**Hand-over after the visit to the postal operators' joint purchasing office**

They want a six-axis collaborative robot arm on a wheeled pedestal, to sort parcels and press on labels beside staff, without a fence. The framework tender covers about 3,000 units a year.

**Work**
- 12.5 kg including the gripper, and 1,300 mm reach. The load's centre lies up to 100 mm ahead of the tool face, and at full weight no farther than 1,300 mm from the shoulder.
- Two shifts. The mean load is 6 kg.
- Tool pointing down onto belts 700 to 1,000 mm high, 1 m out.
- Half a turn of the base in 2 s. Base and tool turn at least 270° either way.
- Repeats within ±0.1 mm. Presses labels with a controlled 10 to 50 N.
- If power fails at rest, the load sags 30 mm at most.

**Site**
- Cardboard dust and splashes: IP54. Safety to ISO 10218-1.
- Moved between stations through 800 mm doors. Floors take M16 anchors.
- Arm at most 40 kg, for two fitters to lift. Everything together at most 150 kg, without the control box.

**Must fit**
- Grippers on ISO 9409-1-50-4-M6, fed with 24 V through an 8-pin M8 socket.
- Existing mounts with four M8 on a 170 mm circle.
- Our control box: 48 V, about 350 W in typical work, trips above 12 A. It weighs 12 kg and hangs on two 8 mm studs, 407 mm apart.

**Tender points**
Price counts most, then repair. A depot fitter with hand tools should exchange a failed axis in two hours. To bid 30,000 euros we must make arm and pedestal for about 10,000.

**Our side**
We build servo drives and light machinery. Assembly is by hand at benches, and our furnace takes nothing over 100 mm.

**Design reasoning**

**What the load asks of each axis**

The worst case for each axis is the arm beyond it stretched level, with the load no farther than 1.30 m from the shoulder. The links' own weight is an estimate, to be checked on the first arm.

| Axis | Load | Links | Sum | Rated / peak |
|---|---|---|---|---|
| Shoulder | 12.5 × 9.81 × 1.30 m = 160 N m | 140 | 300 | 280 / 330 |
| Elbow | 12.5 × 9.81 × 0.82 m = 100 N m | 40 | 140 | 140 / 150 |
| Wrist 1 | 12.5 × 9.81 × 0.25 m = 31 N m | 3 | 34 | 37 / 56 |

With the mean load of 6 kg the shoulder needs 77 + 140 = 217 N m. I therefore size it for the mean and let full payload at full reach use the peak.

**1. Three joint sizes for six axes**

One size throughout would hang heavy wrists on the end of the arm. Six sizes would mean six sets of tools and spares. I use a large joint for base and shoulder, a medium one for the elbow and a small one for the three wrists, with barrels of Ø150, Ø120 and Ø92.

**2. Gears without backlash**

A planetary gear with 3 arc minutes of play moves the tool by 0.00087 × 1,304 = 1.1 mm, against ±0.1 mm allowed. I take strain wave units of 101:1 with a built-in crossed roller bearing. Frameless motors drive them directly. With a quarter lost in the gear, the motors give:

- large: 4 × 101 × 0.75 = 303 N m
- medium: 1.9 × 101 × 0.75 = 144 N m
- small: 0.5 × 101 × 0.75 = 38 N m

At 120°/s the large motor turns at 2,020 rpm. The others reach 3,030 rpm at 180°/s. The base's bearing also takes the 300 N m as tilt, which the supplier must confirm.

**3. A joint that comes off whole**

Each housing is a T, with the output at one end, a lid at the other and a side port for the neighbour. Spigots enter collars and are held by radial screws, 14 M6 at a large seam. At the brake's slip torque each bears 470 / 0.065 / 14 = 516 N. Their holes have play, so friction must carry this and the arm's tilt; the preload for it is still to be worked out. A split shell would be easier to fill, but its joint line would cut through the gear and bearing seats. Here they are bored in one set-up.

**4. Wires through the middle**

Outside hoses snag parcels, and slip rings cost money on every axis. A steel axle with a 12 mm bore runs from each output back through the hollow motor shaft. Only 48 V and a two-wire bus pass through it, because each joint has its own drive board. The wires are gripped on both sides of the joint and twist freely between, which allows 360° either way. The axle also turns the output encoder under the lid.

**5. Holding without power**

A spring-applied disc brake strong enough for each motor is heavier and dearer than a small pin. So a spring lifts a pin between the six arms of a star on the motor shaft when its solenoid loses power. A rigid star would shock the gear, so it slips between bronze washers: 2 × 0.2 × 500 N × 23 mm = 4.6 N m, or about 470 N m at the large joint. The price is play of up to 60° / 101 = 0.6° a joint.

**6. Tubes for the long links**

Long castings need large dies and thick walls. Drawn 6061-T6 tubes, Ø108 × 3 and Ø86 × 2.5, are welded to turned flares. Bending stress in the upper tube's wall is 300,000 / 25,300 = 12 MPa, so stiffness sets the diameter, unless the welds ask for more: they soften and notch the wall, and their fatigue strength has yet to be calculated. The forearm is set 137 mm to one side, which leaves 40 mm between the tubes when they fold beside each other.

**7. Feeling the label**

Torque sensors in six joints would be accurate but would break the cost aim. Motor current serves to limit force. One sensor disc with three gauged spokes, behind the tool face, measures the pressing force. At full reach the load can strike someone at 120°/s × 1.30 m = 2.7 m/s, before any motor reacts. Between knees and head, chest and thighs allow the least speed. ISO/TS 15066 allows the chest a brief 2 × 140 N and counts it as 40 kg behind a spring of 25 N/mm. Against half the arm and the full load, 33.5 / 2 + 12.5 = 29 kg, the two masses act as 17 kg, which allows 280 / √(25,000 × 17) = 0.43 m/s. Shins bear less: 2 × 130 N, with 75 kg behind 60 N/mm. There the two masses act as 21 kg, which allows 260 / √(60,000 × 21) = 0.23 m/s. The controller must therefore keep every point of arm and load below 0.4 m/s, and below 0.2 m/s wherever it is less than 600 mm above the floor, unless a safety scanner, at extra cost, sees nobody near. The sum doesn't cover heads, hard edges or trapping: paths must stay clear of faces, and force and pressure are still to be measured.

**8. A pedestal that passes a door**

Loose on its feet, the unit rights (90 + 33.5 + 12.5) × 9.81 × 0.24 = 320 N m, against 300 N m from the arm. That leaves only 20 N m for a hard stop. To right the brake's 470 N m, the feet would have to stand 0.35 m out, which makes the unit about 860 mm wide, too much for the doors. Ballast would bring it to 187 kg, over the limit. So it is wheeled with the arm folded and works bolted down through four Ø18 holes. Tilted across the anchors' shorter spacing, 470 N m puts 470 / (2 × 0.4 m) = 590 N on each, or 880 N if the washers' friction is 0.3. That is under 6 MPa in an M16, whose softest grade yields at 240.

The foot stands 1,110 mm above the floor. The shoulder is then 1,291 mm up, so a stretched arm slopes down to the highest belt instead of dipping below its edge.

**9. Dust**

Lip seals close each output, motor shaft and cable axle, and a foam gasket lies under each lid. Rubber rings cover all ten seams. The six turning ones run on PTFE.

**Making**

- **Housings and elbow bend:** A356, gravity die cast. At 3,000 to 6,000 of a kind, billet wastes metal, and pressure casting needs dearer dies and risks pores in the bored seats. They are too big for our furnace and stay as cast, so the large gear's M5 threads are 13 mm long. The bend's curved hollow needs a sand core.
- **Lids:** PC-ABS, moulded in colour, with draft and even walls.
- **Flanges, flares, shields, foot, adapter plate, tool housing:** 6061-T6, turned and drilled. The foot is also milled. The sensor disc is 7075-T6.
- **Shafts and axles:** C45, turned and ground where bearings or seals run.
- **Stars and washers:** stamped. The stars, up to Ø76, fit our furnace.
- **Pedestal:** S235, sawn or laser cut, welded and powder coated. The hook bracket is S355.
- **Bought:** gears, motors, bearings, seals, encoder rings, solenoids, castors and connectors. The small gear's outer ring and the output seals are made to order.

**Assembly and service**

1. Bond the stator into the housing. Fit shaft, bearings, shield and gear, then the output flange with its axle.
2. From the lid's side fit drive board, encoder, brake and top plate.
3. Weld and coat the pedestal. Fit castors, bracket and adapter plate.
4. Fit the cable to the loose foot, then bolt the foot down.
5. Add joints and links from the base outwards, and feed the wires through at each seam. There the countersunk screws go in first, then the button heads, then the rings.
6. Plug in the wires, close the bushes and fit the lids.

To exchange an axis, take off the lid, unplug and free the wires, roll the rubber rings back, take off the split PTFE rings and undo the radial screws.

**Check against the brief**

- **Payload and reach:** reach met, 1,304 mm. The full payload at 1,300 mm is above the shoulder's rated torque, so it can't be held for long. Even short lifts, on peak torque, aren't shown: by the estimated link weights only 30 N m is left at the shoulder and 10 N m at the elbow, so full loads start slowly there. The weights must be summed piece by piece. We must also ask the buyer whether short lifts are enough; if not, these joints need stronger gears and motors.
- **Mean load, two shifts:** 217 of 280 N m at rest; with the accelerations of real work, to be tested. How long gears and twisting wires last in two shifts must be worked out from their makers' data.
- **Belts:** met. At 700 mm high the tool still reaches about 1.2 m.
- **Half turn in 2 s:** 1.5 s at full speed leaves 0.5 s for ramps; to be tested, with nobody near. Beside staff it is missed: with the load 1 m out it takes 90°/s × 1 m = 1.6 m/s on average, four times the 0.4 m/s allowed there, at which the half turn lasts about 8 s. This stays open until the buyer chooses between the scanner and the slower turn.
- **270° at base and tool:** met, 360°. The elbow is limited to about 160° by the links.
- **±0.1 mm, label force, IP54, ISO 10218-1:** to be tested.
- **Sag:** play alone gives about 25 mm over all axes. If the washers' friction is 0.15 instead of 0.2, the shoulder's star slips at 0.75 × 470 = 353 N m. Slip at the catch then adds up to 0.6° × 300 / (353 − 300) = 3.4° there, another 77 mm, and by the same sum 69 mm at the elbow: not met. The drives must therefore short the motor windings as power fails, to let the arm sink slowly onto its pins; how slowly hangs on the windings' resistance and is to be worked out and tested. The two larger stars also need more arms. Twice as many would leave the pin 3 mm of free way between the medium star's arms instead of 20, so how many still let it rise in time is to be worked out and tested too.
- **Mass:** arm 33.5 kg, met. With the pedestal 123.5 kg, met by estimate.
- **Doors:** met, 637 mm over the castor levers at their widest, with the arm folded lengthwise.
- **Tool face, socket, foot, box studs:** met, with four M6 on Ø50 inside a Ø63 pilot, 24 V at an 8-pin M8 socket, four Ø8.5 holes on Ø170 and hooks 407 mm apart.
- **Supply:** the controller holds each move within 550 W, below 48 × 12 = 576 W. A full load at full reach therefore rises at about 60°/s, half the axis speed. The typical 350 W is to be tested.
- **Axis exchange in two hours:** to be timed.
- **Cost:** not costed. Suppliers' prices and bench hours must be added up against the 10,000 euros before we bid. Three joint sizes, pin brakes, one force sensor, as-cast housings and a laser-cut pedestal serve it.
- **Known weak spots:** loose on its feet, the unit may only make slow moves within 650 mm of the column. Switches under the anchor nuts, wired to the control box, must hold it to these until it is bolted down. The elbow bend's collars may hold fine pores, to be checked on the first castings.

The model that follows lacks the switches, the stars' further arms, the shorting of the windings and the speed limit. All three matters hold up its release: working unbolted, blows to the staff beside it and the sag.

design.py (build123d, millimetres) builds the pieces and their assembly, and ends with product, the parts list, where each made piece names the folder of its shop programs. Its other words: bodies: what moves as one, the first standing still; joins: how the copies of a body hold; joints: a tree, each at 0 in the pose drawn; stops: copies that meet at the end of a range; couples: gears, screws, belts and cables; springs: their two ends; order: each copy with the way it comes from, and how far; show: about six seconds of the product at work; carries: the load of its use; yearly: how many are made in a year; spec: the ratings, loads, sizes and flows of such a product; drives: what moves each axis; tools: tool points with their payload; harnesses: wires and cables with their ends, holds and runs, cut to length. Part 1 of 3:

FILE: design.py
"""Six-axis collaborative arm, 1300 reach, 12.5 kg payload, on a wheeled pedestal. The control box and its pendant are a unit of their own."""

import math
from collections import defaultdict
from dataclasses import dataclass
from functools import cache

from build123d import *


# ---------------------------------------------------------------- axes
SHOULDER_HEIGHT, UPPER_ARM, FOREARM = 180.7, 612.7, 571.55
WRIST_SIDE, WRIST_LENGTH, TOOL_LENGTH = 174.15, 119.85, 116.55
SHOULDER_STEP, ELBOW_STEP = 176, 137
WRIST_STEP = WRIST_SIDE - SHOULDER_STEP + ELBOW_STEP
AXES = ("base", "shoulder", "elbow", "wrist 1", "wrist 2", "wrist 3")
POSE = (176.5, 129.5, 132, 22, 0, 0)  # the controller's angles
TRAVEL = 360  # each way from the controller's zero; there are no hard stops, and the controller keeps the links off each other and off the pedestal
RATIO = 101  # flexspline of 200 teeth held, circular spline of 202 turning

# ---------------------------------------------------------------- shared sizes
PITCH = {2: 0.4, 2.5: 0.45, 3: 0.5, 4: 0.7, 5: 0.8, 6: 1, 8: 1.25, 12: 1.75}
CLEAR = {2: 2.4, 2.5: 2.9, 3: 3.4, 4: 4.5, 5: 5.5, 6: 6.6, 8: 9}
CAP_HEAD = {2: 3.8, 2.5: 4.5, 3: 5.5, 4: 7, 5: 8.5, 6: 10, 8: 13}  # ISO 4762
BUTTON_HEAD = {3: 5.7, 4: 7.6, 5: 9.5, 6: 10.5, 8: 14}  # ISO 7380
SLIP, EASY, TIGHT, BOND = 0.015, 0.05, 0.008, 0.025  # on the radius: small pilot or bonded seat, large pilot, pressed bearing (m5), the stator's glue line
# The same for gear, shield and front bearing in their seats, which are fine bored to H6, and for the cam on its ground shaft: 0.035 in all.
# The gear's screws are tightened while the shaft is turned, so that the gear settles on the wave generator's axis within that play.
TRUE, TRUE_CAM = 0.01, 0.005
LEAD_IN, SEAL_LEAD_IN = 0.5, 20  # chamfer; degrees of the taper that opens a seal's lip
CORE_DRAFT = 1.5
SEAM_GAP, RING_GAP, COLLAR_ROOT, SEAM_SUNK = 0.5, 0.3, 0.5, (90, 270)
RING_PROUD, RING_STRETCH, SLIDE_RING, SLIDE_RING_SPLIT = 0.2, 0.3, 0.5, 1
GEAR_SCREWS, RING_SCREWS, CAM_SCREWS = 12, 16, 4
RIB, BOSS, BEARING_WIDTH, PRELOAD_SPRING, SHAFT_SEAL, OUTPUT_SEAL, SHAFT_FLAT, FLANGE_RIM = 8, 1, 7, 2, 5, 4, 0.6, 3
LID_WALL, LID_DRAFT, LID_TILT, BEAD_PROUD, BEAD_HIGH, WELL = 2.2, 2, 2, 1.4, 4, 7
LID_GAP, LID_WASHER = 0.8, (6, 3.2, 0.5)
GASKET, GASKET_SET, GASKET_WIDE, GASKET_INSET = 4, 2.7, 4, 0.5  # closed-cell foam, squeezed by a third
BOARD, PAD, PAD_SET, POST, PLATE = 1.6, 4, 3, 30, 2
AXLE_D, AXLE_SEAT, AXLE_BORE, AXLE_BEARING = 16, 15, 12, (15, 24, 5)
HOLDER_R, HOLDER_HIGH, HOLDER_LIP, HOLDER_CIRCLE = 21.5, 6.5, 0.7, 15
HOLDER_RELIEF, HOLDER_FLAT = (29, 0.6), (18.5, 300)  # width and depth over the encoder board's copper; distance and angle beside the solenoid
HOLDER_SCREWS, READER_SCREWS, READER_CIRCLE, READER_R = (60, 180, 300), (90, 270), 18, 19
# Nonius encoders: Hall chip, pole pairs and pole width of the master track, distance in to the second track, diameter of the disc
NONIUS_30, NONIUS_44, NONIUS_56 = ("iC-MU", 32, 1.28, 3.6, 30), ("iC-MU200", 32, 2, 4, 44.5), ("iC-MU", 64, 1.28, 3.6, 56)
BUSH_HOLE, BUSH_LIP = 12, 1.2
TIE_SLOT, TIE_SPAN, TIE_INSET = (3.4, 1.6), 4.6, 3.2  # two slots in a board for a cable tie: their size, pitch, distance from the edge
READER_NETS = ("MISO", "MOSI", "SCK", "CS_OUTPUT", "GND", "+5V")
# heights above the drive board
READ_GAP, DISC, STAR_LEVEL, STAR, STAR_SPRING_CONE, SHAFT_END, AXLE_SHOULDER = 1.4, 2, 8.6, 2, 0.4, 15.8, 16.5
# The star slips between two bronze washers that turn with the shaft, at 470, 210 and 80 N m of the joint (friction 0.2). With friction
# from 0.15 to 0.3 that is above the joint's peak torque and under what its gear bears for a moment: 840, 370 and 190 N m.
FRICTION_WASHER, FRICTION_WIDE = 0.5, 6.5
STAR_ARMS, STAR_ARM = 6, 5
CATCH_D, CATCH_LENGTH, CATCH_HEAD, CATCH_HEAD_HIGH, CATCH_LEVEL, CATCH_STROKE = 4, 14.5, 9, 2.5, 5.4, 3
CATCH_SPRING = {"wire": 0.35, "outer": 5.8, "active_coils": 8, "free_length": 11, "fitted_length": 5}  # 0.3 N with the catch in the star, 0.6 N with it released
SOLENOID_D, SOLENOID_HIGH, SOLENOID_SCREWS, SOLENOID_OHMS = 13, 16, 4.2, 120


@dataclass(eq=False)
class Size:
    """One size of joint. z runs along its axis from the output to the lid, x along the side port."""

    name: str
    r: float  # barrel radius
    out: float  # from the port's axis to the output end
    port: float  # from the joint's axis to the port's collar
    band: float  # width of a seam
    lid: tuple  # top, rim on the axis, slant of the rim, edge radius
    posts: tuple  # count, first angle, radius, length of the upper standoff
    seam: tuple  # spigot radius, spigot wall, screw, its length, length of the countersunk one
    gear: tuple  # size, case radius, screw radius, screw, its length
    gear_widths: tuple  # flange web, circular spline, roller bearing, brim, shield, web of the housing
    ring: tuple  # output ring radius, screw radius, screw, its length
    cam: tuple  # wave generator web, screw, its length
    motor: tuple  # stator diameter, stack, end winding, stator bore, rotor bore
    front: tuple  # front bearing
    rear: tuple  # rear bearing
    shaft: tuple  # bore, tail, circlip groove, circlip thickness (DIN 471)
    axle_seal: tuple  # between motor shaft and cable axle: bore, width
    nonius: tuple  # the motor's encoder
    seam_screws: int
    star_r: float
    clutch: tuple  # the star's disc spring: sheet, free height, newtons as fitted
    stage: tuple  # radius at which the power stage lies, width and length of its thermal pad
    plate_r: float
    catch_angle: float
    lead_angle: float  # where the motor's leads come up
    driver_angle: float  # where the gate driver lies
    sockets: dict  # radius and angle of each socket of the drive board

    def __post_init__(j):
        j.top, j.rim, j.slant, j.edge = j.lid
        j.spigot, j.spigot_wall, j.seam_m = j.seam[:3]
        j.collar, j.inner = j.r - 2, j.r - 2.8
        j.gear_r, j.ring_r, j.teeth_r = j.gear[1], j.ring[0], j.gear[0] * 1.27
        j.stator_r, j.stack, j.winding = j.motor[0] / 2, j.motor[1], j.motor[2]
        j.sleeve = j.stator_r + 3.5
        j.post_r, j.catch_r = j.posts[2], j.star_r + 2.2
        j.post_angles = [j.posts[1] + 360 * k / j.posts[0] for k in range(j.posts[0])]
        j.board_r, j.stage_r = j.r - 4.5, j.stage[0]
        j.z_face = -j.out - SEAM_GAP
        j.z_ring, j.z_case, j.z_brim, j.z_shield, j.z_seat, j.z_web = (j.z_face + sum(j.gear_widths[: k + 1]) for k in range(6))
        j.z_axle_seal = j.z_case + j.axle_seal[1] + LEAD_IN
        j.z_stack = j.z_seat + 1 + j.winding
        j.z_shoulder = j.z_stack + j.stack
        j.z_rear, j.z_room, j.z_wall = j.z_shoulder + 3, j.z_shoulder + 7.5, j.z_shoulder + 12
        j.z_lip = j.z_rear + BEARING_WIDTH + PRELOAD_SPRING
        j.z_board = j.z_wall + PAD_SET
        j.z_parts = j.z_board + BOARD
        j.z_guide = j.z_parts + CATCH_LEVEL - CATCH_SPRING["fitted_length"]
        j.z_clip = j.z_parts + STAR_LEVEL + STAR + FRICTION_WASHER + j.clutch[0] + STAR_SPRING_CONE
        j.z_plate = j.z_parts + POST
        j.z_post = j.z_plate + PLATE + j.posts[3]
        j.rim_frame = Pos(0, 0, j.rim) * Rot(0, -j.slant, 0)
        j.rim_rise = j.r * slope(j.slant)


def slope(degrees):
    return math.tan(math.radians(degrees))


LARGE = Size("Large", r=75, out=78, port=82, band=16, lid=(87, 56, 15, 11), posts=(6, 30, 64, 20), seam=(65, 10, 6, 12, 16),
             gear=(32, 71, 66, 5, 45), gear_widths=(8, 14, 24, 4, 4, 13), ring=(55, 50, 5, 16), cam=(6, 4, 12),
             motor=(100, 25, 6, 76, 62), front=(50, 65), rear=(40, 52), shaft=(30, 35, 33, 1.5), axle_seal=(32, 7), nonius=NONIUS_56,
             seam_screws=12, star_r=38, clutch=(0.8, 1.9, 500), stage=(42, 10, 34), plate_r=34, catch_angle=180, lead_angle=133, driver_angle=58,
             sockets={"J1": (56, -17), "J2": (56, 17), "J3": (45, -12), "J4": (45, 12), "J5": (56, 103), "J6": (58, 196), "J7": (50, 240)})
MEDIUM = Size("Medium", r=60, out=63, port=68, band=13, lid=(70, 46, 14, 10), posts=(4, 45, 50, 8), seam=(51, 8, 5, 10, 12),
              gear=(25, 55, 51, 4, 40), gear_widths=(6, 10, 20.5, 3.5, 3.5, 11), ring=(42.5, 38.5, 4, 12), cam=(4, 3, 10),
              motor=(85, 18, 5.5, 63, 51), front=(40, 52), rear=(30, 42), shaft=(23, 28, 26.6, 1.5), axle_seal=(25, 3), nonius=NONIUS_56,
              seam_screws=12, star_r=31, clutch=(0.6, 1.6, 260), stage=(36, 10, 34), plate_r=29, catch_angle=198, lead_angle=113, driver_angle=135,
              sockets={"J1": (45, -29), "J2": (45, 29), "J3": (47, -13), "J4": (47, 13), "J5": (49, 78), "J6": (47, 243), "J7": (46, 278)})
SMALL = Size("Small", r=46, out=57.5, port=51.35, band=11, lid=(60, 33, 17, 9), posts=(3, 60, 37, 10), seam=(38.5, 5.8, 4, 8, 10),
             gear=(20, 43, 39.5, 3, 30), gear_widths=(5, 7.5, 17.5, 3, 3, 7), ring=(34, 29.5, 3, 10), cam=(4, 2, 8),
             motor=(60, 10, 4.5, 43, 33), front=(30, 42), rear=(25, 37), shaft=(18, 22, 21, 1.2), axle_seal=(22, 3), nonius=NONIUS_44,
             seam_screws=10, star_r=24, clutch=(0.5, 1.25, 115), stage=(26.5, 8, 16), plate_r=24, catch_angle=210, lead_angle=124, driver_angle=150,
             sockets={"J1": (33, -35), "J2": (33, 35), "J3": (33, -12), "J4": (33, 12), "J5": (35, 88), "J6": (36, 238), "J7": (36, 270)})
LONG_PORT = WRIST_STEP - SMALL.out - SMALL.band  # the port of wrist 2
BEND_R = ELBOW_STEP - MEDIUM.out - MEDIUM.band

# ---------------------------------------------------------------- tubes
UPPER_TUBE, FOREARM_TUBE, TUBE_LAP = (108, 3), (86, 2.5), 6  # diameter, wall
# joint size, tube, straight behind the band, length of the cone, length to the weld
TUBE_ENDS = {"Shoulder flare": (LARGE, UPPER_TUBE, 8, 24, 42), "Elbow flare": (MEDIUM, UPPER_TUBE, 5, 10, 22),
             "Forearm flare": (MEDIUM, FOREARM_TUBE, 5, 18, 32), "Wrist flare": (SMALL, FOREARM_TUBE, 4, 6, 16)}
UPPER_TUBE_START = LARGE.port + LARGE.band + TUBE_ENDS["Shoulder flare"][4]
UPPER_TUBE_LENGTH = UPPER_ARM - UPPER_TUBE_START - MEDIUM.port - MEDIUM.band - TUBE_ENDS["Elbow flare"][4]
FOREARM_TUBE_START = BEND_R + MEDIUM.band + TUBE_ENDS["Forearm flare"][4]
FOREARM_TUBE_LENGTH = FOREARM - FOREARM_TUBE_START - SMALL.port - SMALL.band - TUBE_ENDS["Wrist flare"][4]

# ---------------------------------------------------------------- foot
FOOT_R, FOOT_BOLT_R, FOOT_PIN_R, FOOT_SKIRT, FOOT_CONE = 95, 85, 60, 25, 77
FOOT_HIGH = SHOULDER_HEIGHT - LARGE.out - LARGE.band
FOOT_CEILING, FOOT_DECK = 70, 78
FOOT_TERRACES = ((85, 30), (77, 52), (69, FOOT_CEILING))  # radius and depth of the hollow
FOOT_LOBE, FOOT_PIN_LOBE, FOOT_CORNER = 19, 9, 10.5
BOLT_POCKET, BOLT_POCKET_FLARE, BOLT_SEAT = 8.5, 42, 26
GLAND_M, BASE_CABLE, CABLE_NOTCH, PLUG_GRIP = 16, 8, 14, 20
FOOT_EARTH, EARTH_LUG = Pos(0, 57, FOOT_DECK), 0.8

# ---------------------------------------------------------------- tool flange, from the tool face
TOOL_PILOT, TOOL_CIRCLE, TOOL_RECESS, TOOL_RECESS_DEEP, TOOL_PIN = 63, 50, 31.5, 6.2, 6  # ISO 9409-1-50-4-M6
TOOL_STEP, TOOL_HEAD, TOOL_NECK = 6.5, 14, 19
TOOL_BODY = TOOL_LENGTH - SMALL.out - SMALL.band
TOOL_SEAL_LEVEL, TOOL_SOCKET_LEVEL = 10.5, 36.5
SENSOR_LEVEL, SENSOR, SENSOR_R, SENSOR_RIM, SPOKE = 26, 6, 38, 29.5, 7
SENSOR_OUTER, SENSOR_INNER, SENSOR_PILOT, SPOKES = 33.7, 13.5, 16, (90, 210, 330)
DOWEL, DOWEL_DEEP, HUB_DOWELS, RIM_DOWEL = (4, 12), 6.5, (30, 150), 120  # unevenly spaced, so that the flange goes on one way only
TOOL_POSTS, TOOL_POST, TOOL_BOARD_R = (60, 180, 300), 8, 37.6
STUD_RELIEF = 1  # in the sensor's seat, under the studs of the board's standoffs
TOOL_BOARD_LEVEL, TOOL_INLET = SENSOR_LEVEL + SENSOR + TOOL_POST, (30, 145)  # radius and angle of the socket for the arm's wires
TOOL_TIE = 14  # radius at which they are tied to the board in front of it
TOOL_NETS = ("AI2", "AI3", "DI1", "DI0", "+24V", "DO1", "DO0", "GND")

# ---------------------------------------------------------------- pedestal
TRAY_X, TRAY_Y, TRAY_CORNER, TRAY = 600, 750, 50, 15
ANCHOR_X, ANCHOR_Y, ANCHOR_HOLE = 530, 400, 18  # for four M16 floor anchors, each with a nut under and a nut on the tray
RIM, RIM_LOW, RIM_HIGH, RIM_HOLE, RIM_HOLE_X = 5, 78, 80, 14, 105
CASTOR_HIGH, CASTOR_PLATE, CASTOR_STEM, CASTOR_WHEEL, CASTOR_TRAIL, CASTOR_FOOT = 87, 68, 12, 54, 38, 16
CASTORS = ((232, -323, 25), (232, 323, 75), (-232, 323, 120), (-232, -323, 210))  # x, y, the way that each is turned
TRAY_TOP = CASTOR_HIGH + TRAY
COLUMN, COLUMN_WALL, COLUMN_CORNER, CAP, CAP_SCREWS, ADAPTER, MOUNT = 100, 5, 10, 15, 60, 20, 1110
COLUMN_LENGTH = MOUNT - ADAPTER - CAP - TRAY_TOP
CABLE_HOLES, EARTH_LEVEL = {"Lower plug": (176, 44), "Upper plug": (775, 26)}, 752  # height, diameter
GUSSET, GUSSET_HIGH = 10, 367
CROSS_PLATE, CROSS_LEVEL = (400, 80, 10), 980
BRACKET, BRACKET_LEVEL, BRACKET_SCREWS, BRACKET_SPACER = 5, 1001, (-178, -145, 145, 178), 10
# Both hooks open to the right, so that the two studs of the control box slide in sideways and drop.
BRACKET_RIGHT = ((128, -57, 45), (220, 24, 6), (220, 51, 2), (210, 51, 2), (210, 32, 4), (197, 32, 4), (197, 61, 2), (208, 61, 2), (208, 69, 2), (189, 69, 4), (119, -5, 12))
BRACKET_LEFT = (*BRACKET_RIGHT[:2], (220, 69, 4), (182, 69, 2), (182, 61, 2), (210, 61, 2), *BRACKET_RIGHT[4:6], (197, 51, 2), (172, 51, 4), BRACKET_RIGHT[-1])

BOTTOM = (Align.CENTER, Align.CENTER, Align.MIN)
TOP = (Align.CENTER, Align.CENTER, Align.MAX)
FLIP = Rot(180, 0, 0)
OUTWARD = Rot(0, 90, 0)


# ================================================================ sketches and holes
def outline(points, plane=Plane.XY):
    """A closed sketch. A third number rounds that corner, or chamfers it if negative."""
    with BuildSketch(plane) as drawn:
        Polygon(*[p[:2] for p in points], align=None)
        for x, y, *size in points:
            if size:
                corner = drawn.vertices().sort_by_distance((x, y, 0))[0]
                fillet(corner, size[0]) if size[0] > 0 else chamfer(corner, -size[0])
    return drawn.sketch


def section(points):
    """The half section of a round piece: radius, z."""
    return outline(points, Plane.XZ)


def polar(radius, angle, z=0):
    return Rot(0, 0, angle) * Pos(radius, 0, z)


def circle_of(radius, count, z=0, start=0):
    return [polar(radius, start + 360 * k / count, z) for k in range(count)]


@dataclass
class Holes:
    """Like holes. Each goes down the z axis of its place."""

    places: list
    d: float
    depth: float
    kind: str = "drill"  # drill, flat (bottom), ream, tap (blind) or tap through
    sink: float = 0
    pitch: float = 0

    @property
    def lead(self):
        return self.pitch or PITCH[self.d]

    @property
    def core(self):
        return round(self.d - self.lead + 0.001, 2 if self.d < 3 else 1)

    @property
    def core_depth(self):
        return self.depth + 2 * self.lead


def drill(patterns):
    """Cuts the holes into the piece that is being built."""
    for h in patterns:
        with Locations(*h.places):
            Cylinder(h.d / 2, h.depth, align=TOP, mode=Mode.SUBTRACT)
            if h.kind == "tap":
                Cylinder(h.core / 2, h.core_depth, align=TOP, mode=Mode.SUBTRACT)
            if h.sink:
                Cone(0, h.sink / 2, h.sink / 2, align=TOP, mode=Mode.SUBTRACT)


# ================================================================ seams
# A seam's frame lies at the root of the collar; z points to the piece whose spigot enters it.
def seam_places(j, seam, radius, sunk):
    angles = SEAM_SUNK if sunk else [SEAM_SUNK[0] + 360 * (k + 0.5) / j.seam_screws for k in range(j.seam_screws)]
    return [seam * polar(radius, a, j.band / 2 + (0.3 if sunk else -0.4)) * OUTWARD for a in angles]


def head_room(j):
    return round(0.55 * j.seam_m + 0.3, 1)


def collar_holes(j, seam):
    plain, through = seam_places(j, seam, j.collar, False), j.collar - j.spigot + 1
    return [Holes(plain, math.ceil(BUTTON_HEAD[j.seam_m]), head_room(j), "flat"), Holes(plain, CLEAR[j.seam_m], through),
            Holes(seam_places(j, seam, j.collar, True), CLEAR[j.seam_m], through, sink=2.24 * j.seam_m + 0.7)]


def spigot_holes(j, seam):
    return [Holes(seam_places(j, seam, j.spigot, False) + seam_places(j, seam, j.spigot, True), j.seam_m, j.spigot_wall + 2.5, "tap through")]


def port_seam(port):
    return Pos(port, 0, 0) * OUTWARD


def output_seam(j):
    return Pos(0, 0, -j.out - j.band)


def flat_ring_section(j, turning):
    inside, wide = (j.collar + SLIDE_RING, j.band - RING_GAP) if turning else (j.collar, j.band)
    return [(inside - RING_STRETCH, 0), (j.r + RING_PROUD, 0, 0.5), (j.r + RING_PROUD, wide, 0.5), (inside - RING_STRETCH, wide)]


def make_flat_ring(j, turning):
    with BuildPart() as ring:
        revolve(section(flat_ring_section(j, turning)), Axis.Z)
    return ring.part


def make_slide_ring(j):
    with BuildPart() as ring:
        wide = j.band - RING_GAP
        revolve(section([(j.collar, COLLAR_ROOT), (j.collar + SLIDE_RING, COLLAR_ROOT), (j.collar + SLIDE_RING, wide), (j.collar, wide)]), Axis.Z, 360 - SLIDE_RING_SPLIT)
    return ring.part


# ================================================================ housings
def blend(barrel, port, side):
    """The fillet between barrel and port: tight in the crotch, wide on the flanks."""
    wires = []
    for k in range(-10, 11):
        a = math.radians(8.4 * k)
        crease = Vector(math.sqrt(barrel**2 - (port * math.sin(a)) ** 2), port * math.sin(a), side * port * math.cos(a))
        normals = Vector(crease.X, crease.Y, 0) / barrel, Vector(0, crease.Y, crease.Z) / port
        along, width = normals[0].cross(normals[1]), 3 + barrel / 6 * math.sin(1.5 * a) ** 2
        ends, ways = [], []
        for own, other, radius, axis in ((*normals, barrel, Vector(0, 0, 1)), (*normals[::-1], port, Vector(1, 0, 0))):
            away = (other - own * other.dot(own)).normalized()
            end = crease + away * width
            for _ in range(6):
                end -= own * ((end - axis * end.dot(axis)).length - radius + (0.7 if abs(k) == 10 else 0.15))
            way = along.cross(end - axis * end.dot(axis)).normalized()
            ends.append(end)
            ways.append((way * math.copysign(1, way.dot(away)) - own * 0.08).normalized())
        root = crease - (normals[0] + normals[1]).normalized() * 6
        wires.append(Wire([Edge.make_spline(ends, [-ways[0], ways[1]]), Edge.make_line(ends[1], root), Edge.make_line(root, ends[0])]))
    return Solid.make_loft(wires)


@cache
def housing_skin(j, port, stock=0):
    """The T with its collar; stock is what the casting has more on its machined ends."""
    with BuildPart() as skin:
        Cylinder(j.r, 4 * j.r, rotation=(0, 0, 180))
        with Locations(OUTWARD):
            Cylinder(j.r - 0.25, 2 * j.r, align=BOTTOM)
        for side in (1, -1):
            add(blend(j.r, j.r - 0.25, side))
        split(bisect_by=Plane.XY.offset(-j.out - stock), keep=Keep.TOP)
        split(bisect_by=Plane.YZ.offset(port + stock), keep=Keep.BOTTOM)
        split(bisect_by=Plane(j.rim_frame).offset(stock), keep=Keep.BOTTOM)
        with Locations(port_seam(port + stock)):
            Cylinder(j.collar + stock, j.band - SEAM_GAP, align=BOTTOM)
    return skin.part


def board_seats(j, above=0):
    return [polar(j.post_r, a, j.z_board + above) for a in j.post_angles]


@cache
def rear_core(j):
    """The room under the lid, round the motor's cup"""
    high, lean, hub = j.rim + j.rim_rise, slope(CORE_DRAFT), j.rear[1] / 2 + 3
    with BuildPart() as core:
        revolve(section([(0, j.z_lip + 2), (hub, j.z_lip + 2), (hub + 2, j.z_wall), (j.sleeve, j.z_wall, 2), (j.sleeve + (j.z_wall - j.z_web) * lean, j.z_web, 1.5),
                         (j.inner - (high - j.z_web) * lean, j.z_web, 1.5), (j.inner + 8 * lean, high + 8), (0, high + 8)]), Axis.Z)
        with BuildSketch(Plane.XY.offset(j.z_board - BOSS)):  # ribs that carry the standoffs
            with Locations(*[polar(j.sleeve + 12, a) for a in j.post_angles]):
                SlotOverall(32, RIB)
        extrude(amount=j.z_web - j.z_board, taper=-CORE_DRAFT, mode=Mode.SUBTRACT)
        with Locations(*board_seats(j, BOSS)):  # bosses, with stock for the spot facer
            Cone(RIB / 2 - 0.2, RIB / 2 - 0.4, 3 * BOSS, align=TOP, mode=Mode.SUBTRACT)
        with Locations(polar(j.catch_r, j.catch_angle, j.z_guide)):  # guide of the brake's catch
            Cone(4.4, 4, j.z_guide - j.z_wall + 1, align=TOP, mode=Mode.SUBTRACT)
        with BuildSketch(Plane.XY.offset(j.z_shoulder + 2.5)):  # way out for the motor's leads
            with Locations(polar(j.stator_r - 0.5, j.lead_angle)):
                RectangleRounded(14, 13, 2)
        extrude(amount=12, taper=-3)
    return core.part


@cache
def port_core(j, port):
    """The room in the side port, and the cable window in the barrel"""
    mouth, end = j.spigot - 1, port + j.band + 2
    floor = round(math.sqrt(j.r**2 - (mouth - 6) ** 2))
    with BuildPart() as core:
        with Locations(port_seam(floor)):
            Cone(mouth - (end - floor) * slope(CORE_DRAFT), mouth, end - floor, align=BOTTOM)
        Cylinder(j.r + 0.5, 4 * j.r, rotation=(0, 0, 180), mode=Mode.SUBTRACT)
        low, high = j.z_web + 8, mouth - 4
        with BuildSketch(Plane.YZ.offset(j.r - 8)):
            with Locations((0, (low + high) / 2)):
                RectangleRounded(j.r // 4 + 13, high - low, 9)
        extrude(amount=10, taper=-3)
    return core.part


def housing_bore(j):
    """Seats of seal, gear, stator and rear bearing, from the output end"""
    mouth, bearing, room = j.gear_r + 0.25, j.rear[1] / 2, j.stator_r - 1.2
    return [(0, -j.out), (mouth + LEAD_IN, -j.out), (mouth, -j.out + LEAD_IN), (mouth, j.z_brim - 8), (j.gear_r, j.z_brim - 7), (j.gear_r, j.z_seat),
            (j.stator_r + BOND, j.z_seat, -LEAD_IN), (j.stator_r + BOND, j.z_shoulder), (room, j.z_shoulder), (room - 0.4, j.z_room, 1),
            (bearing + 3.2, j.z_room, 1), (bearing + 2.9, j.z_rear), (bearing, j.z_rear, -LEAD_IN), (bearing, j.z_lip), (bearing - 3, j.z_lip), (bearing - 3, j.z_lip + 3), (0, j.z_lip + 3)]


def gear_screws(j, z):
    return circle_of(j.gear[2], GEAR_SCREWS, z, j.posts[1] + 180 / GEAR_SCREWS)


def housing_gear_holes(j):
    """In the alloy as cast these threads strip at 15, 11 and 4.6 kN, 1.4 times the screws' preload or more."""
    return [Holes([p * FLIP for p in gear_screws(j, j.z_seat)], j.gear[3], j.z_web - j.z_seat + 3, "tap through")]


def housing_rear_holes(j):
    """The spot faces under the drive board set the gap of the motor's encoder."""
    return [Holes(board_seats(j, BOSS), RIB + 1, BOSS, "flat"), Holes(board_seats(j), 3, 6, "tap"),
            Holes([polar(j.catch_r, j.catch_angle, j.z_guide)], CATCH_D, j.z_guide - j.z_room + 1, "ream")]


def make_housing(j, port):
    with BuildPart() as housing:
        add(housing_skin(j, port))
        add(rear_core(j), mode=Mode.SUBTRACT)
        add(port_core(j, port), mode=Mode.SUBTRACT)
        revolve(section(housing_bore(j)), Axis.Z, mode=Mode.SUBTRACT)
        add(port_seam(port) * collar_bore(j), mode=Mode.SUBTRACT)
        drill(housing_gear_holes(j) + housing_rear_holes(j) + collar_holes(j, port_seam(port)))
    return housing.part


@cache
def collar_bore(j):
    end = j.band - SEAM_GAP
    with BuildPart() as bore:
        revolve(section([(0, 0), (j.spigot, 0), (j.spigot, end - LEAD_IN), (j.spigot + LEAD_IN, end), (0, end)]), Axis.Z)
    return bore.part


# ================================================================ lids
def lid_body(j, inset):
    """The lid's outside, or with inset its inside, with the wells of the screws."""
    low = j.rim - j.rim_rise - 2
    with BuildPart() as body:
        with Locations((0, 0, low)):
            Cone(j.r - inset, j.r - inset - 80 * slope(LID_DRAFT), 80, align=BOTTOM)
        split(bisect_by=Plane(Pos(0, 0, j.top - inset) * Rot(0, -LID_TILT, 0)), keep=Keep.BOTTOM)
        fillet(body.faces().sort_by(Axis.Z)[-1].edges(), j.edge - inset)
        with BuildSketch(Plane.XY.offset(j.z_post + LID_WALL - inset)):
            with Locations(*[polar(j.post_r + 8, a) for a in j.post_angles]):
                SlotCenterToCenter(16, WELL + 1.6 * inset)
        extrude(amount=16, taper=-5, mode=Mode.SUBTRACT)
    return body.part


@cache
def lid_skin(j):
    seat = Plane(j.rim_frame).offset(LID_GAP)
    with BuildPart() as skin:
        with Locations((0, 0, j.rim - j.rim_rise - 2)):  # the bead along the rim
            Cone(j.r + BEAD_PROUD, j.r + BEAD_PROUD - 80 * slope(1), 80, align=BOTTOM)
        split(bisect_by=seat.offset(BEAD_HIGH), keep=Keep.BOTTOM)
        fillet(skin.faces().filter_by(GeomType.PLANE).sort_by(Axis.Z)[-1].edges(), 1.2)
        add(lid_body(j, 0))
        split(bisect_by=seat, keep=Keep.TOP)
    return skin.part


@cache
def gasket_rebate(j):
    """Inside the bead"""
    with BuildPart() as rebate:
        Cylinder(j.r - GASKET_INSET + 0.1, 2 * j.top, align=BOTTOM)
        split(bisect_by=Plane(j.rim_frame).offset(GASKET_SET), keep=Keep.BOTTOM)
        split(bisect_by=Plane(j.rim_frame), keep=Keep.TOP)
    return rebate.part


def lid_holes(j):
    return [Holes([polar(j.post_r, a, j.z_post + LID_WALL) for a in j.post_angles], CLEAR[3], LID_WALL)]


def make_lid(j):
    with BuildPart() as lid:
        add(lid_skin(j))
        add(lid_body(j, LID_WALL), mode=Mode.SUBTRACT)
        add(gasket_rebate(j), mode=Mode.SUBTRACT)
        drill(lid_holes(j))
    return lid.part


def make_gasket(j):
    short, lean = j.r - GASKET_INSET, GASKET_SET / 2 * slope(j.slant)
    long = short / math.cos(math.radians(j.slant)) - lean
    with BuildPart() as gasket:
        with BuildSketch(), Locations((lean, 0)):
            Ellipse(long, short)
            Ellipse(long - GASKET_WIDE, short - GASKET_WIDE, mode=Mode.SUBTRACT)
        extrude(amount=GASKET)
    return gasket.part


# ================================================================ made pieces inside a joint
def output_flange_section(j):
    tip, hollow, land = j.z_face - j.band + 1, j.spigot - j.spigot_wall, j.spigot + 1.5
    return [(AXLE_SEAT / 2, j.z_face, -LEAD_IN), (hollow, j.z_face), (hollow, tip, -LEAD_IN), (j.spigot - EASY, tip, -0.8), (j.spigot - EASY, j.z_face), (land, j.z_face, -0.3),
            (land, j.z_ring), (land - FLANGE_RIM * slope(SEAL_LEAD_IN), j.z_ring + FLANGE_RIM), (j.ring_r, j.z_ring + FLANGE_RIM, -0.3), (j.ring_r, j.z_ring), (AXLE_SEAT / 2, j.z_ring, -0.3)]


def ring_screws(j, z):
    return circle_of(j.ring[1], RING_SCREWS, z, 180 / RING_SCREWS)


def output_flange_holes(j):
    return [Holes([p * FLIP for p in ring_screws(j, j.z_face)], CLEAR[j.ring[2]], j.gear_widths[0] + 1)]


def make_output_flange(j):
    with BuildPart() as flange:
        revolve(section(output_flange_section(j)), Axis.Z)
        drill(output_flange_holes(j) + spigot_holes(j, output_seam(j)))
    return flange.part


def seal_bore(j):
    return j.front[0] + 10


def shield_section(j):
    bearing, lip, seal = j.front[1] / 2 + TRUE, j.z_seat - BEARING_WIDTH, seal_bore(j) / 2
    nose = lip - 1.5 - SHAFT_SEAL - 0.5
    return [(bearing, j.z_seat, -LEAD_IN), (bearing, lip), (seal - 1.5, lip), (seal - 1.5, lip - 1.5), (seal, lip - 1.5), (seal, nose, -LEAD_IN), (bearing + 2.5, nose, -LEAD_IN),
            (bearing + 2.5, j.z_shield, 0.8), (j.gear_r - TRUE, j.z_shield, -0.3), (j.gear_r - TRUE, j.z_seat, -0.6)]


def shield_holes(j):
    return [Holes(gear_screws(j, j.z_seat), CLEAR[j.gear[3]], j.gear_widths[4] + 1)]


def make_shield(j):
    with BuildPart() as shield:
        revolve(section(shield_section(j)), Axis.Z)
        drill(shield_holes(j))
    return shield.part


def ground_seats(j):
    """Radius, from and to: for cam and seal, for the front bearing, for the rear bearing."""
    bearing = j.z_seat - BEARING_WIDTH
    return (j.front[0] / 2 - TRUE_CAM, j.z_case, bearing), (j.front[0] / 2 + TIGHT, bearing, j.z_seat), (j.rear[0] / 2 + TIGHT, j.z_rear, j.z_parts + READ_GAP)


def shaft_section(j, stock=0):
    nose, front, rear = (radius + stock for radius, _, _ in ground_seats(j))
    bore, tail, rotor, bearing = j.shaft[0] / 2, j.shaft[1] / 2 - SLIP, j.motor[4] / 2 - SLIP, j.z_seat - BEARING_WIDTH
    collar, end, seal, floor = j.motor[4] / 2 + 1.5, j.z_parts + SHAFT_END, j.axle_seal[0] / 2, j.z_axle_seal
    return [(bore, floor), (seal, floor), (seal, j.z_case, -0.3), (nose, j.z_case, -LEAD_IN), (nose, bearing - 1), (front, bearing),
            (front, j.z_seat), (j.front[0] / 2 + 1.5, j.z_seat), (j.front[0] / 2 + 1.5, j.z_seat + 1.5), (collar, j.z_seat + 1.5),
            (collar, j.z_stack - 2), (rotor, j.z_stack - 2), (rotor, j.z_shoulder + 2, -LEAD_IN), (j.rear[0] / 2 + 1.5, j.z_shoulder + 2), (j.rear[0] / 2 + 1.5, j.z_rear), (rear, j.z_rear),
            (rear, j.z_parts + READ_GAP, -0.3), (tail, j.z_parts + READ_GAP), (tail, end, -LEAD_IN), (bore, end, -0.3)]


def circlip_groove(j):
    """Floor radius, lower flank, width."""
    return j.shaft[2] / 2, j.z_clip - 0.1, j.shaft[3] + 0.1


def groove_section(floor, low, width):
    return section([(floor, low), (floor + 3, low), (floor + 3, low + width), (floor, low + width)])


def cam_screws(j, z):
    return circle_of((j.front[0] + j.axle_seal[0]) / 4, CAM_SCREWS, z)


def shaft_holes(j):
    return [Holes([p * FLIP for p in cam_screws(j, j.z_case)], j.cam[1], j.cam[2] - j.cam[0] + 1.5, "tap")]


def shaft_flat(j):
    """From the axis to the flat that drives the encoder's hub."""
    return j.shaft[1] / 2 - SHAFT_FLAT


def make_motor_shaft(j):
    with BuildPart() as shaft:
        revolve(section(shaft_section(j)), Axis.Z)
        revolve(groove_section(*circlip_groove(j)), Axis.Z, mode=Mode.SUBTRACT)
        with Locations((shaft_flat(j) - SLIP, 0, j.z_parts + READ_GAP)):
            Box(5, j.shaft[1], SHAFT_END, align=(Align.MIN, Align.CENTER, Align.MIN), mode=Mode.SUBTRACT)
        drill(shaft_holes(j))
    return shaft.part


def axle_section(j, stock=0):
    """Both mouths are rounded for the wires; a taper leads the axle through its seal."""
    bore, seat, track, end = AXLE_BORE / 2, AXLE_SEAT / 2 - SLIP, AXLE_D / 2 + stock, j.z_plate - BUSH_LIP - 0.8
    taper = j.z_parts + AXLE_SHOULDER
    return [(bore, j.z_face, 1), (seat, j.z_face, -0.3), (seat, j.z_ring), (track, j.z_ring), (track, taper - (track - seat) / slope(SEAL_LEAD_IN)),
            (seat, taper), (seat, end, -0.3), (bore, end, 1)]


def make_cable_axle(j):
    with BuildPart() as axle:
        revolve(section(axle_section(j)), Axis.Z)
    return axle.part


def make_brake_star(j):
    root = j.star_r - j.star_r // 4
    with BuildPart() as star:
        with BuildSketch() as flat:
            with PolarLocations(j.star_r / 2, STAR_ARMS, j.catch_angle + 180 / STAR_ARMS):
                Rectangle(j.star_r, STAR_ARM)
            Circle(root)
            fillet(flat.vertices(), 1)
            Circle(j.shaft[1] / 2 + 0.05, mode=Mode.SUBTRACT)
        extrude(amount=STAR)
    return star.part


def make_friction_washer(j):
    """The shaft's flat drives it."""
    with BuildPart() as washer:
        with BuildSketch():
            Circle(j.shaft[1] / 2 + FRICTION_WIDE)
            Circle(j.shaft[1] / 2 + 0.05, mode=Mode.SUBTRACT)
            with Locations((shaft_flat(j) + 0.05, 0)):
                Rectangle(2, j.shaft[1] / 2, align=(Align.MIN, Align.CENTER))
        extrude(amount=FRICTION_WASHER)
    return washer.part


def catch_section(stock=0):
    shank = CATCH_D / 2 - 0.025 + stock
    return [(0, -CATCH_LENGTH), (shank, -CATCH_LENGTH, -0.4), (shank, 0, 0.6), (CATCH_HEAD / 2, 0, -0.3), (CATCH_HEAD / 2, CATCH_HEAD_HIGH, -0.3), (0, CATCH_HEAD_HIGH)]


def make_brake_catch():
    with BuildPart() as catch:
        revolve(section(catch_section()), Axis.Z)
    return catch.part


def make_sleeve(outside, bore, length):
    with BuildPart() as sleeve:
        Cylinder(outside / 2, length, align=BOTTOM)
        Hole(bore / 2)
    return sleeve.part


def make_catch_spring():
    return make_sleeve(CATCH_SPRING["outer"], CATCH_SPRING["outer"] - 2 * CATCH_SPRING["wire"], CATCH_SPRING["fitted_length"])


def solenoid_screws(j, z):
    return [polar(j.catch_r, j.catch_angle, z) * Pos(0, side * SOLENOID_SCREWS) for side in (1, -1)]


def reader_angle(j):
    return j.sockets["J7"][1]


def make_slotted_plate(j):
    """Carries the axle's bearing, the output reader and the solenoid. The slots let its middle follow the axle."""
    with BuildPart() as plate:
        with BuildSketch() as flat:
            Circle(j.plate_r)
            with Locations(*[polar(j.post_r / 2, a) for a in j.post_angles]):
                SlotCenterToCenter(j.post_r, 7.6)
            with Locations(polar(j.catch_r - 2, j.catch_angle)):
                RectangleRounded(12, 15.4, 3.5)
            Circle(BUSH_HOLE / 2, mode=Mode.SUBTRACT)
            for k, radius in enumerate([9.8, *range(20, int(j.plate_r) - 3, 5)]):
                for third in range(3):
                    start = j.catch_angle + 120 * third + 60 * (k + 1) + 25
                    SlotArc(Edge.make_circle(radius, start_angle=start, end_angle=start + 70), 2.2, mode=Mode.SUBTRACT)
            for places, m in (([polar(j.post_r, a) for a in j.post_angles], 3), (solenoid_screws(j, 0), 2), ([polar(HOLDER_CIRCLE, reader_angle(j) + a) for a in HOLDER_SCREWS], 2.5)):
                with Locations(*places):
                    Circle(CLEAR[m] / 2, mode=Mode.SUBTRACT)
        extrude(amount=PLATE)
    return plate.part


def holder_section():
    seat, lip = AXLE_BEARING[1] / 2 + SLIP, HOLDER_HIGH - HOLDER_LIP
    return [(seat, 0, -0.9), (HOLDER_R, 0, -0.3), (HOLDER_R, HOLDER_HIGH, -1), (seat - 1.5, HOLDER_HIGH), (seat - 1.5, lip), (seat, lip)]


def holder_holes():
    screws = [polar(HOLDER_CIRCLE, a, HOLDER_HIGH) for a in HOLDER_SCREWS] + [polar(READER_CIRCLE, a, HOLDER_HIGH) for a in READER_SCREWS]
    return [Holes(screws, 2.5, HOLDER_HIGH + 1.5, "tap through")]


def make_bearing_holder():
    """The encoder board lies on the two lands that the relief leaves, where it has no copper."""
    with BuildPart() as holder:
        revolve(section(holder_section()), Axis.Z)
        Box(3 * HOLDER_R, *HOLDER_RELIEF, align=BOTTOM, mode=Mode.SUBTRACT)
        with Locations(polar(*HOLDER_FLAT)):
            Box(5, 2 * HOLDER_R, HOLDER_HIGH, align=(Align.MIN, Align.CENTER, Align.MIN), mode=Mode.SUBTRACT)
        drill(holder_holes())
    return holder.part


def tie_slots(place):
    with BuildSketch() as slots, Locations(place), GridLocations(0, TIE_SPAN, 1, 2):
        SlotOverall(*TIE_SLOT)
    return slots.sketch


def make_drive_board(j):
    with BuildPart() as board:
        with BuildSketch():
            Circle(j.board_r)
            Circle(j.rear[0] / 2 + 0.8, mode=Mode.SUBTRACT)
            with Locations(polar(j.board_r, j.lead_angle)):
                RectangleRounded(2 * (j.board_r - j.stator_r), 10, 2, mode=Mode.SUBTRACT)
            with Locations(polar(j.catch_r, j.catch_angle)):
                Circle(5, mode=Mode.SUBTRACT)
            add(tie_slots(Pos(j.board_r - TIE_INSET, 0)), mode=Mode.SUBTRACT)
            with Locations(*[polar(j.post_r, a) for a in j.post_angles]):
                Circle(1.6, mode=Mode.SUBTRACT)
        extrude(amount=BOARD)
    return board.part


def make_encoder_board():
    with BuildPart() as board:
        with BuildSketch():
            Circle(READER_R)
            with Locations((READER_R - 2, 0)):
                RectangleRounded(10, 13, 1.5)
            Circle(AXLE_SEAT / 2 + 0.5, mode=Mode.SUBTRACT)
            with Locations(*[polar(READER_CIRCLE, a) for a in READER_SCREWS]):
                Circle(HOLDER_R - READER_CIRCLE)
                Circle(1.35, mode=Mode.SUBTRACT)
        extrude(amount=BOARD)
    return board.part


# ================================================================ bought pieces inside a joint
def raceway(j, gap):
    """The outline between the two rings of the crossed roller bearing, which runs round its rollers."""
    split_r, middle, roller = j.ring_r - 1 + gap, (j.z_case + j.z_brim) / 2, j.gear[0] / 6
    return [(split_r, middle - roller), (split_r + roller, middle), (split_r, middle + roller)]


def make_gear_case(j):
    with BuildPart() as case:
        inside = j.ring_r - 0.9
        revolve(section([(j.ring_r + 0.5, j.z_case), (j.ring_r + 0.5, j.z_case + 1), (inside, j.z_case + 1), *raceway(j, 0.1), (inside, j.z_brim), (j.gear_r - TRUE, j.z_brim), (j.gear_r - TRUE, j.z_case, -LEAD_IN)]), Axis.Z)
        drill([Holes(gear_screws(j, j.z_brim), CLEAR[j.gear[3]], j.gear_widths[2])])
    return case.part


def gear_ring_holes(j):
    return [Holes([p * FLIP for p in ring_screws(j, j.z_ring)], j.ring[2], 2 * j.ring[2] + 0.5)]

def make_circular_spline(j):
    """With the bearing's inner ring: the gear's output."""
    with BuildPart() as ring:
        revolve(section([(j.teeth_r + 0.1, j.z_ring), (j.ring_r - SLIP, j.z_ring, -LEAD_IN), (j.ring_r - SLIP, j.z_case), (j.ring_r - 1, j.z_case), *raceway(j, 0),
                         (j.ring_r - 1, j.z_brim - 1), (j.teeth_r + 1.5, j.z_brim - 1), (j.teeth_r + 1.5, j.z_case), (j.teeth_r + 0.1, j.z_case)]), Axis.Z)
        drill(gear_ring_holes(j))
    return ring.part


def make_flexspline(j):
    with BuildPart() as hat:
        inside, skin = j.teeth_r - 0.6, j.z_shield - 1
        revolve(section([(inside, j.z_ring + 1), (j.teeth_r, j.z_ring + 1), (j.teeth_r, skin - 0.6, 1), (j.ring_r, skin - 0.6), (j.ring_r, j.z_brim), (j.gear_r - TRUE, j.z_brim),
                         (j.gear_r - TRUE, j.z_shield, -LEAD_IN), (j.ring_r, j.z_shield), (j.ring_r, skin), (inside, skin, 1.6)]), Axis.Z)
        drill([Holes(gear_screws(j, j.z_shield), CLEAR[j.gear[3]], j.gear_widths[3])])
    return hat.part


def make_wave_generator(j):
    with BuildPart() as cam:
        rim, hub, web, low = j.teeth_r - 0.7, j.front[0] / 2, j.z_case - j.cam[0], j.z_ring + 1
        revolve(section([(j.shaft[0] / 2, web), (hub + 1, web), (hub + 1, low), (rim - 4, low), (rim - 4, low + 1), (rim - 1.5, low + 1), (rim - 1.5, low), (rim, low), (rim, j.z_case),
                         (hub + 2.5, j.z_case), (hub + 2.5, j.z_case + 2.5), (hub, j.z_case + 2.5, -0.3), (hub, j.z_case), (j.shaft[0] / 2, j.z_case)]), Axis.Z)
        drill([Holes(cam_screws(j, j.z_case), CLEAR[j.cam[1]], j.cam[0])])
    return cam.part


def make_stator(j):
    with BuildPart() as stack:
        with BuildSketch():
            Circle(j.stator_r)
            Circle(j.motor[3] / 2, mode=Mode.SUBTRACT)
            with PolarLocations(j.motor[3] / 2, 18):
                Rectangle(2.4, 1.2, mode=Mode.SUBTRACT)
        extrude(amount=j.stack)
        chamfer(stack.edges().filter_by(GeomType.CIRCLE).sort_by(SortBy.RADIUS)[-2:], 0.4)
    return stack.part


def make_end_winding(j):
    with BuildPart() as winding:
        inside, outside = j.motor[3] / 2 + 1.3, j.stator_r - 2.4
        revolve(section([(inside, 0), (outside, 0), (outside, j.winding, -1.3), (inside, j.winding, -1.3)]), Axis.Z)
        with Locations(*circle_of((inside + outside) / 2, 18, j.winding)):
            Box(outside - inside + 2, 1, j.winding, mode=Mode.SUBTRACT)
    return winding.part


def make_rotor(j):
    outside = j.motor[3] / 2 - 0.6
    with BuildPart() as rotor:
        with BuildSketch(Plane.XY.offset(-2)):
            Circle(outside)
            Circle(j.motor[4] / 2, mode=Mode.SUBTRACT)
            with PolarLocations(outside, 20):
                Rectangle(4.5, 0.5, mode=Mode.SUBTRACT)
        extrude(amount=j.stack + 4)
    return rotor.part


def make_inner_ring(bore, outside, width=BEARING_WIDTH):
    with BuildPart() as ring:
        land = bore / 2 + 0.16 * (outside - bore)
        revolve(section([(bore / 2, 0, -0.3), (land, 0), (land, width), (bore / 2, width, -0.3)]), Axis.Z)
        with Locations((0, 0, width / 2)):
            Torus((bore + outside) / 4, (outside - bore) / 8 + 0.02, mode=Mode.SUBTRACT)
    return ring.part


def make_outer_ring(bore, outside, width=BEARING_WIDTH):
    """With balls and seals, which lie back from its faces."""
    with BuildPart() as ring:
        inside, land = bore / 2 + 0.16 * (outside - bore) + 0.03, outside / 2 - 0.2 * (outside - bore)
        revolve(section([(inside, 0.2), (land, 0.2), (land, 0), (outside / 2, 0, -0.3), (outside / 2, width, -0.3), (land, width), (land, width - 0.2), (inside, width - 0.2)]), Axis.Z)
        with Locations((0, 0, width / 2)):
            Torus((bore + outside) / 4, (outside - bore) / 8)
    return ring.part


def make_wave_spring(outside, bore, sheet, high):
    """Drawn a little into the faces that it presses on."""
    wave = (high - sheet) / 2
    rims = [Edge.make_spline([polar(d / 2, a, wave + (wave + 0.15) * math.cos(math.radians(3 * a))).position for a in range(0, 360, 10)], periodic=True) for d in (bore, outside)]
    with BuildPart() as spring:
        extrude(Face.make_surface_from_curves(*rims), amount=sheet, dir=(0, 0, 1))
    return spring.part


def preload_spring(j):
    return j.rear[1] - 0.4, j.rear[1] - 6, 0.5, PRELOAD_SPRING


def star_spring(j):
    return j.shaft[1] + 12.6, j.shaft[1] + 0.4, j.clutch[0], j.clutch[0] + STAR_SPRING_CONE


def make_disc_spring(outside, bore, sheet, high):
    """Its rim is drawn a little into the face that it presses on."""
    with BuildPart() as spring:
        revolve(section([(bore / 2, high), (bore / 2, high - sheet), (outside / 2, -0.2), (outside / 2, sheet - 0.2)]), Axis.Z)
    return spring.part


def make_lip_seal(shaft, bore, width):
    """As fitted: when free, the lip is smaller than the shaft and the rim 0.3 larger than the bore"""
    r, high = shaft / 2, (bore - shaft) / 2
    shape = ((0.25, 0), (0.9, 0), (1, 0.1), (1, 0.9), (0.9, 1), (0.72, 1), (0.72, 0.3), (0.42, 0.3), (0.36, 0.92), (0.2, 0.92), (0, 0.75), (0, 0.65), (0.22, 0.28))
    with BuildPart() as seal:
        revolve(section([(r + a * high, b * width) for a, b in shape]), Axis.Z)
    return seal.part


def shaft_seal(j):
    return j.front[0], seal_bore(j), SHAFT_SEAL


def axle_seal(j):
    return AXLE_D, *j.axle_seal


def output_seal(j):
    """A slim seal that is moulded to order, since the housing has no wall for one to DIN 3760."""
    return 2 * j.spigot + 3, 2 * j.gear_r + 0.5, OUTPUT_SEAL


def make_circlip(j):
    floor, back = j.shaft[2] / 2, 1 + j.shaft[1] / 12
    with BuildPart() as clip:
        with BuildSketch():
            with Locations((0, 0.2 * back)):
                Circle(floor + 0.8 * back)
            with Locations((0, -floor - 1)):
                RectangleRounded(12, 5.5, 1)
            Circle(floor, mode=Mode.SUBTRACT)
            Rectangle(4, 2 * floor, align=(Align.CENTER, Align.MAX), mode=Mode.SUBTRACT)
            with Locations((4, -floor - 1.7), (-4, -floor - 1.7)):
                Circle(1, mode=Mode.SUBTRACT)
        extrude(amount=j.shaft[3])
    return clip.part


def reader_radius(nonius):
    """The Hall chip lies midway between the two tracks."""
    _, pairs, pole, apart, _ = nonius
    return pairs * pole / math.pi - apart / 2


def motor_ring(j):
    return j.shaft[1], j.nonius[4], STAR_LEVEL - FRICTION_WASHER - READ_GAP


def make_motor_encoder_ring(j):
    """A steel hub whose disc carries the magnetic tracks."""
    bore, outside, high = motor_ring(j)
    with BuildPart() as ring:
        revolve(section([(bore / 2, 0, -0.3), (outside / 2, 0), (outside / 2, DISC), (bore / 2 + FRICTION_WIDE, DISC), (bore / 2 + FRICTION_WIDE, high), (bore / 2, high, -0.3)]), Axis.Z)
        with Locations((shaft_flat(j), 0, 0)):
            Box(2, bore / 3, high, align=(Align.MIN, Align.CENTER, Align.MIN))
    return ring.part


OUTPUT_RING = (AXLE_SEAT, NONIUS_30[4], POST - HOLDER_HIGH - BOARD - READ_GAP - AXLE_SHOULDER)
OUTPUT_RING_WALL, SET_SCREW = (OUTPUT_RING[1] - AXLE_SEAT) / 2, (2, 4)
OUTPUT_RING_HOLES = [Holes([Pos(OUTPUT_RING[1] / 2, 0, OUTPUT_RING[2] / 2) * OUTWARD], SET_SCREW[0], OUTPUT_RING_WALL + 0.5)]


def make_output_encoder_ring():
    bore, outside, high = OUTPUT_RING
    with BuildPart() as ring:
        revolve(section([(bore / 2, 0, -0.3), (outside / 2, 0), (outside / 2, high, -0.3), (bore / 2, high, -0.2)]), Axis.Z)
        drill(OUTPUT_RING_HOLES)
    return ring.part


SOLENOID_HOLES = [Holes([Pos(0, side * SOLENOID_SCREWS, 0) for side in (1, -1)], 2, 4)]
PLUNGER_TOP = -6


def make_solenoid():
    with BuildPart() as coil:
        back = PLUNGER_TOP + CATCH_STROKE
        revolve(section([(0, 0), (0, back), (2.55, back), (2.55, PLUNGER_TOP - 8), (1.3, PLUNGER_TOP - 8), (1.3, -SOLENOID_HIGH), (SOLENOID_D / 2, -SOLENOID_HIGH, -0.5), (SOLENOID_D / 2, 0)]), Axis.Z)
        drill(SOLENOID_HOLES)
    return coil.part


def make_plunger():
    with BuildPart() as plunger:
        tip = CATCH_LEVEL + CATCH_HEAD_HIGH - POST
        revolve(section([(0, tip), (1.25, tip), (1.25, PLUNGER_TOP - 8), (2.5, PLUNGER_TOP - 8), (2.5, PLUNGER_TOP), (0, PLUNGER_TOP)]), Axis.Z)
    return plunger.part


def make_block(length, width, high):
    with BuildPart() as block:
        Box(length, width, high, align=BOTTOM)
    return block.part


def make_cable_bush(bore):
    with BuildPart() as bush:
        waist, tip = BUSH_HOLE / 2 + 0.2, -PLATE - BUSH_LIP
        revolve(section([(bore / 2, tip, 0.6), (waist - 0.5, tip), (waist + 0.6, -PLATE), (waist, -PLATE), (waist, 0), (7.5, 0), (7.5, 1.5, 0.6), (bore / 2, 1.5, 0.6)]), Axis.Z, 357)
    return bush.part


# ================================================================ foot, tubes and elbow bend
def foot_section():
    j, top = LARGE, FOOT_HIGH + LARGE.band - SEAM_GAP
    return [(0, 0), (FOOT_R, 0, -0.8), (FOOT_R, FOOT_SKIRT, 12), (j.r, FOOT_CONE, 25), (j.r, FOOT_HIGH), (j.collar, FOOT_HIGH), (j.collar, top), (j.spigot, top, -LEAD_IN), (j.spigot, FOOT_DECK, 1), (0, FOOT_DECK)]


def foot_bolts(z):
    return circle_of(FOOT_BOLT_R, 4, z, 45)


def foot_pins(z):
    return circle_of(FOOT_PIN_R, 2, z, 90)


def foot_hollow(radius):
    """One terrace of the hollow, which leaves lobes for bolts and pins."""
    with BuildSketch() as hollow:
        Circle(radius - FOOT_CORNER)
        with Locations(*foot_bolts(0)):
            Circle(FOOT_LOBE + FOOT_CORNER, mode=Mode.SUBTRACT)
        with Locations(*[p * Pos(20, 0) for p in foot_pins(0)]):
            SlotCenterToCenter(40, 2 * (FOOT_PIN_LOBE + FOOT_CORNER), mode=Mode.SUBTRACT)
        offset(amount=FOOT_CORNER)
    return hollow.sketch


def bolt_pocket():
    """The open vee round a bolt, along +x."""
    apex, mouth = FOOT_BOLT_R - BOLT_POCKET / math.sin(math.radians(BOLT_POCKET_FLARE)), FOOT_R + 10
    half = (mouth - apex) * slope(BOLT_POCKET_FLARE)
    return [(mouth, half), (apex, 0, BOLT_POCKET), (mouth, -half)]


def foot_holes():
    return [Holes([p * FLIP for p in foot_bolts(0)], 8.5, BOLT_SEAT + 1), Holes([foot_pins(0)[0] * FLIP], 8, 10, "ream"),
            Holes([Pos(0, 0, FOOT_CEILING) * FLIP], GLAND_M, FOOT_DECK - FOOT_CEILING + 3.5, "tap through", pitch=1.5)]


def earth_holes():
    return [Holes([FOOT_EARTH], 4, 7, "tap")]


def pin_slot():
    with BuildSketch() as slot:
        with Locations(foot_pins(0)[1]):
            SlotOverall(10, 8)
    return slot.sketch


def make_foot():
    with BuildPart() as foot:
        revolve(section(foot_section()), Axis.Z)
        for radius, depth in FOOT_TERRACES:
            extrude(foot_hollow(radius), depth, mode=Mode.SUBTRACT)
        for place in circle_of(0, 4, BOLT_SEAT, 45):
            extrude(outline(bolt_pocket(), Plane(place)), FOOT_HIGH, dir=(0, 0, 1), mode=Mode.SUBTRACT)
        with Locations((-FOOT_R, 0, 0)):
            Box(30, CABLE_NOTCH, CABLE_NOTCH, align=BOTTOM, mode=Mode.SUBTRACT)
        extrude(pin_slot(), 10, mode=Mode.SUBTRACT)
        drill(foot_holes() + earth_holes() + collar_holes(LARGE, Pos(0, 0, FOOT_HIGH)))
    return foot.part


def make_pin(d, length):
    with BuildPart() as pin:
        revolve(section([(0, 0), (d / 2, 0, -d / 10), (d / 2, length, -d / 10), (0, length)]), Axis.Z)
    return pin.part


def tube_end_section(name, stock=0):
    """Stock is what spigot and shoulder have more until the link is welded."""
    j, (d, wall), straight, cone, length = TUBE_ENDS[name]
    hollow, lap, weld = j.spigot - j.spigot_wall, d / 2 - wall - 0.1, j.band + length
    bore, spigot, shoulder = lap - 2.5, j.spigot - EASY + stock, j.band - SEAM_GAP - stock
    inside = [(bore, weld + TUBE_LAP), (bore, j.band + straight + cone - 3), (hollow, j.band + straight + cone - 3 - (hollow - bore) * 1.2)] if hollow > bore else [(bore, weld + TUBE_LAP), (bore, j.band + 5), (hollow, j.band)]
    return [(hollow, SEAM_GAP, -LEAD_IN), (spigot, SEAM_GAP, -0.8 - stock), (spigot, shoulder), (j.collar - 0.5 - stock, shoulder), (j.collar, j.band), (j.r, j.band, -0.3),
            (j.r, j.band + straight, 5), (d / 2, j.band + straight + cone, 12), (d / 2, weld), (lap, weld), (lap, weld + TUBE_LAP, -0.8), *inside]


def make_tube_end(name):
    with BuildPart() as end:
        revolve(section(tube_end_section(name)), Axis.Z)
        drill(spigot_holes(TUBE_ENDS[name][0], Location()))
    return end.part


def make_tube(size, length):
    return make_sleeve(size[0], size[0] - 2 * size[1], length)


BEND_SEAMS = (Pos(0, 0, BEND_R), port_seam(BEND_R))
BEND_WALL, BEND_FLANGE = 4, 5


def quarter_ring(radius):
    with BuildPart() as ring:
        with BuildSketch(Plane.XY.offset(BEND_R)):
            Circle(radius)
        revolve(axis=Axis((BEND_R, 0, BEND_R), (0, -1, 0)), revolution_arc=90)
    return ring.part


@cache
def bend_core():
    with BuildPart() as core:
        add(quarter_ring(MEDIUM.r - BEND_WALL))
        split(bisect_by=Plane.XY.offset(BEND_R - BEND_FLANGE - 1), keep=Keep.BOTTOM)
        split(bisect_by=Plane.YZ.offset(BEND_R - BEND_FLANGE - 1), keep=Keep.BOTTOM)
        add(quarter_ring(MEDIUM.spigot - 1.5))
    return core.part


def make_elbow_bend():
    j = MEDIUM
    with BuildPart() as bend:
        add(quarter_ring(j.r))
        add(bend_core(), mode=Mode.SUBTRACT)
        for seam in BEND_SEAMS:
            with Locations(seam):
                Cylinder(j.collar, j.band - SEAM_GAP, align=BOTTOM)
            add(seam * collar_bore(j), mode=Mode.SUBTRACT)
            drill(collar_holes(j, seam))
    return bend.part
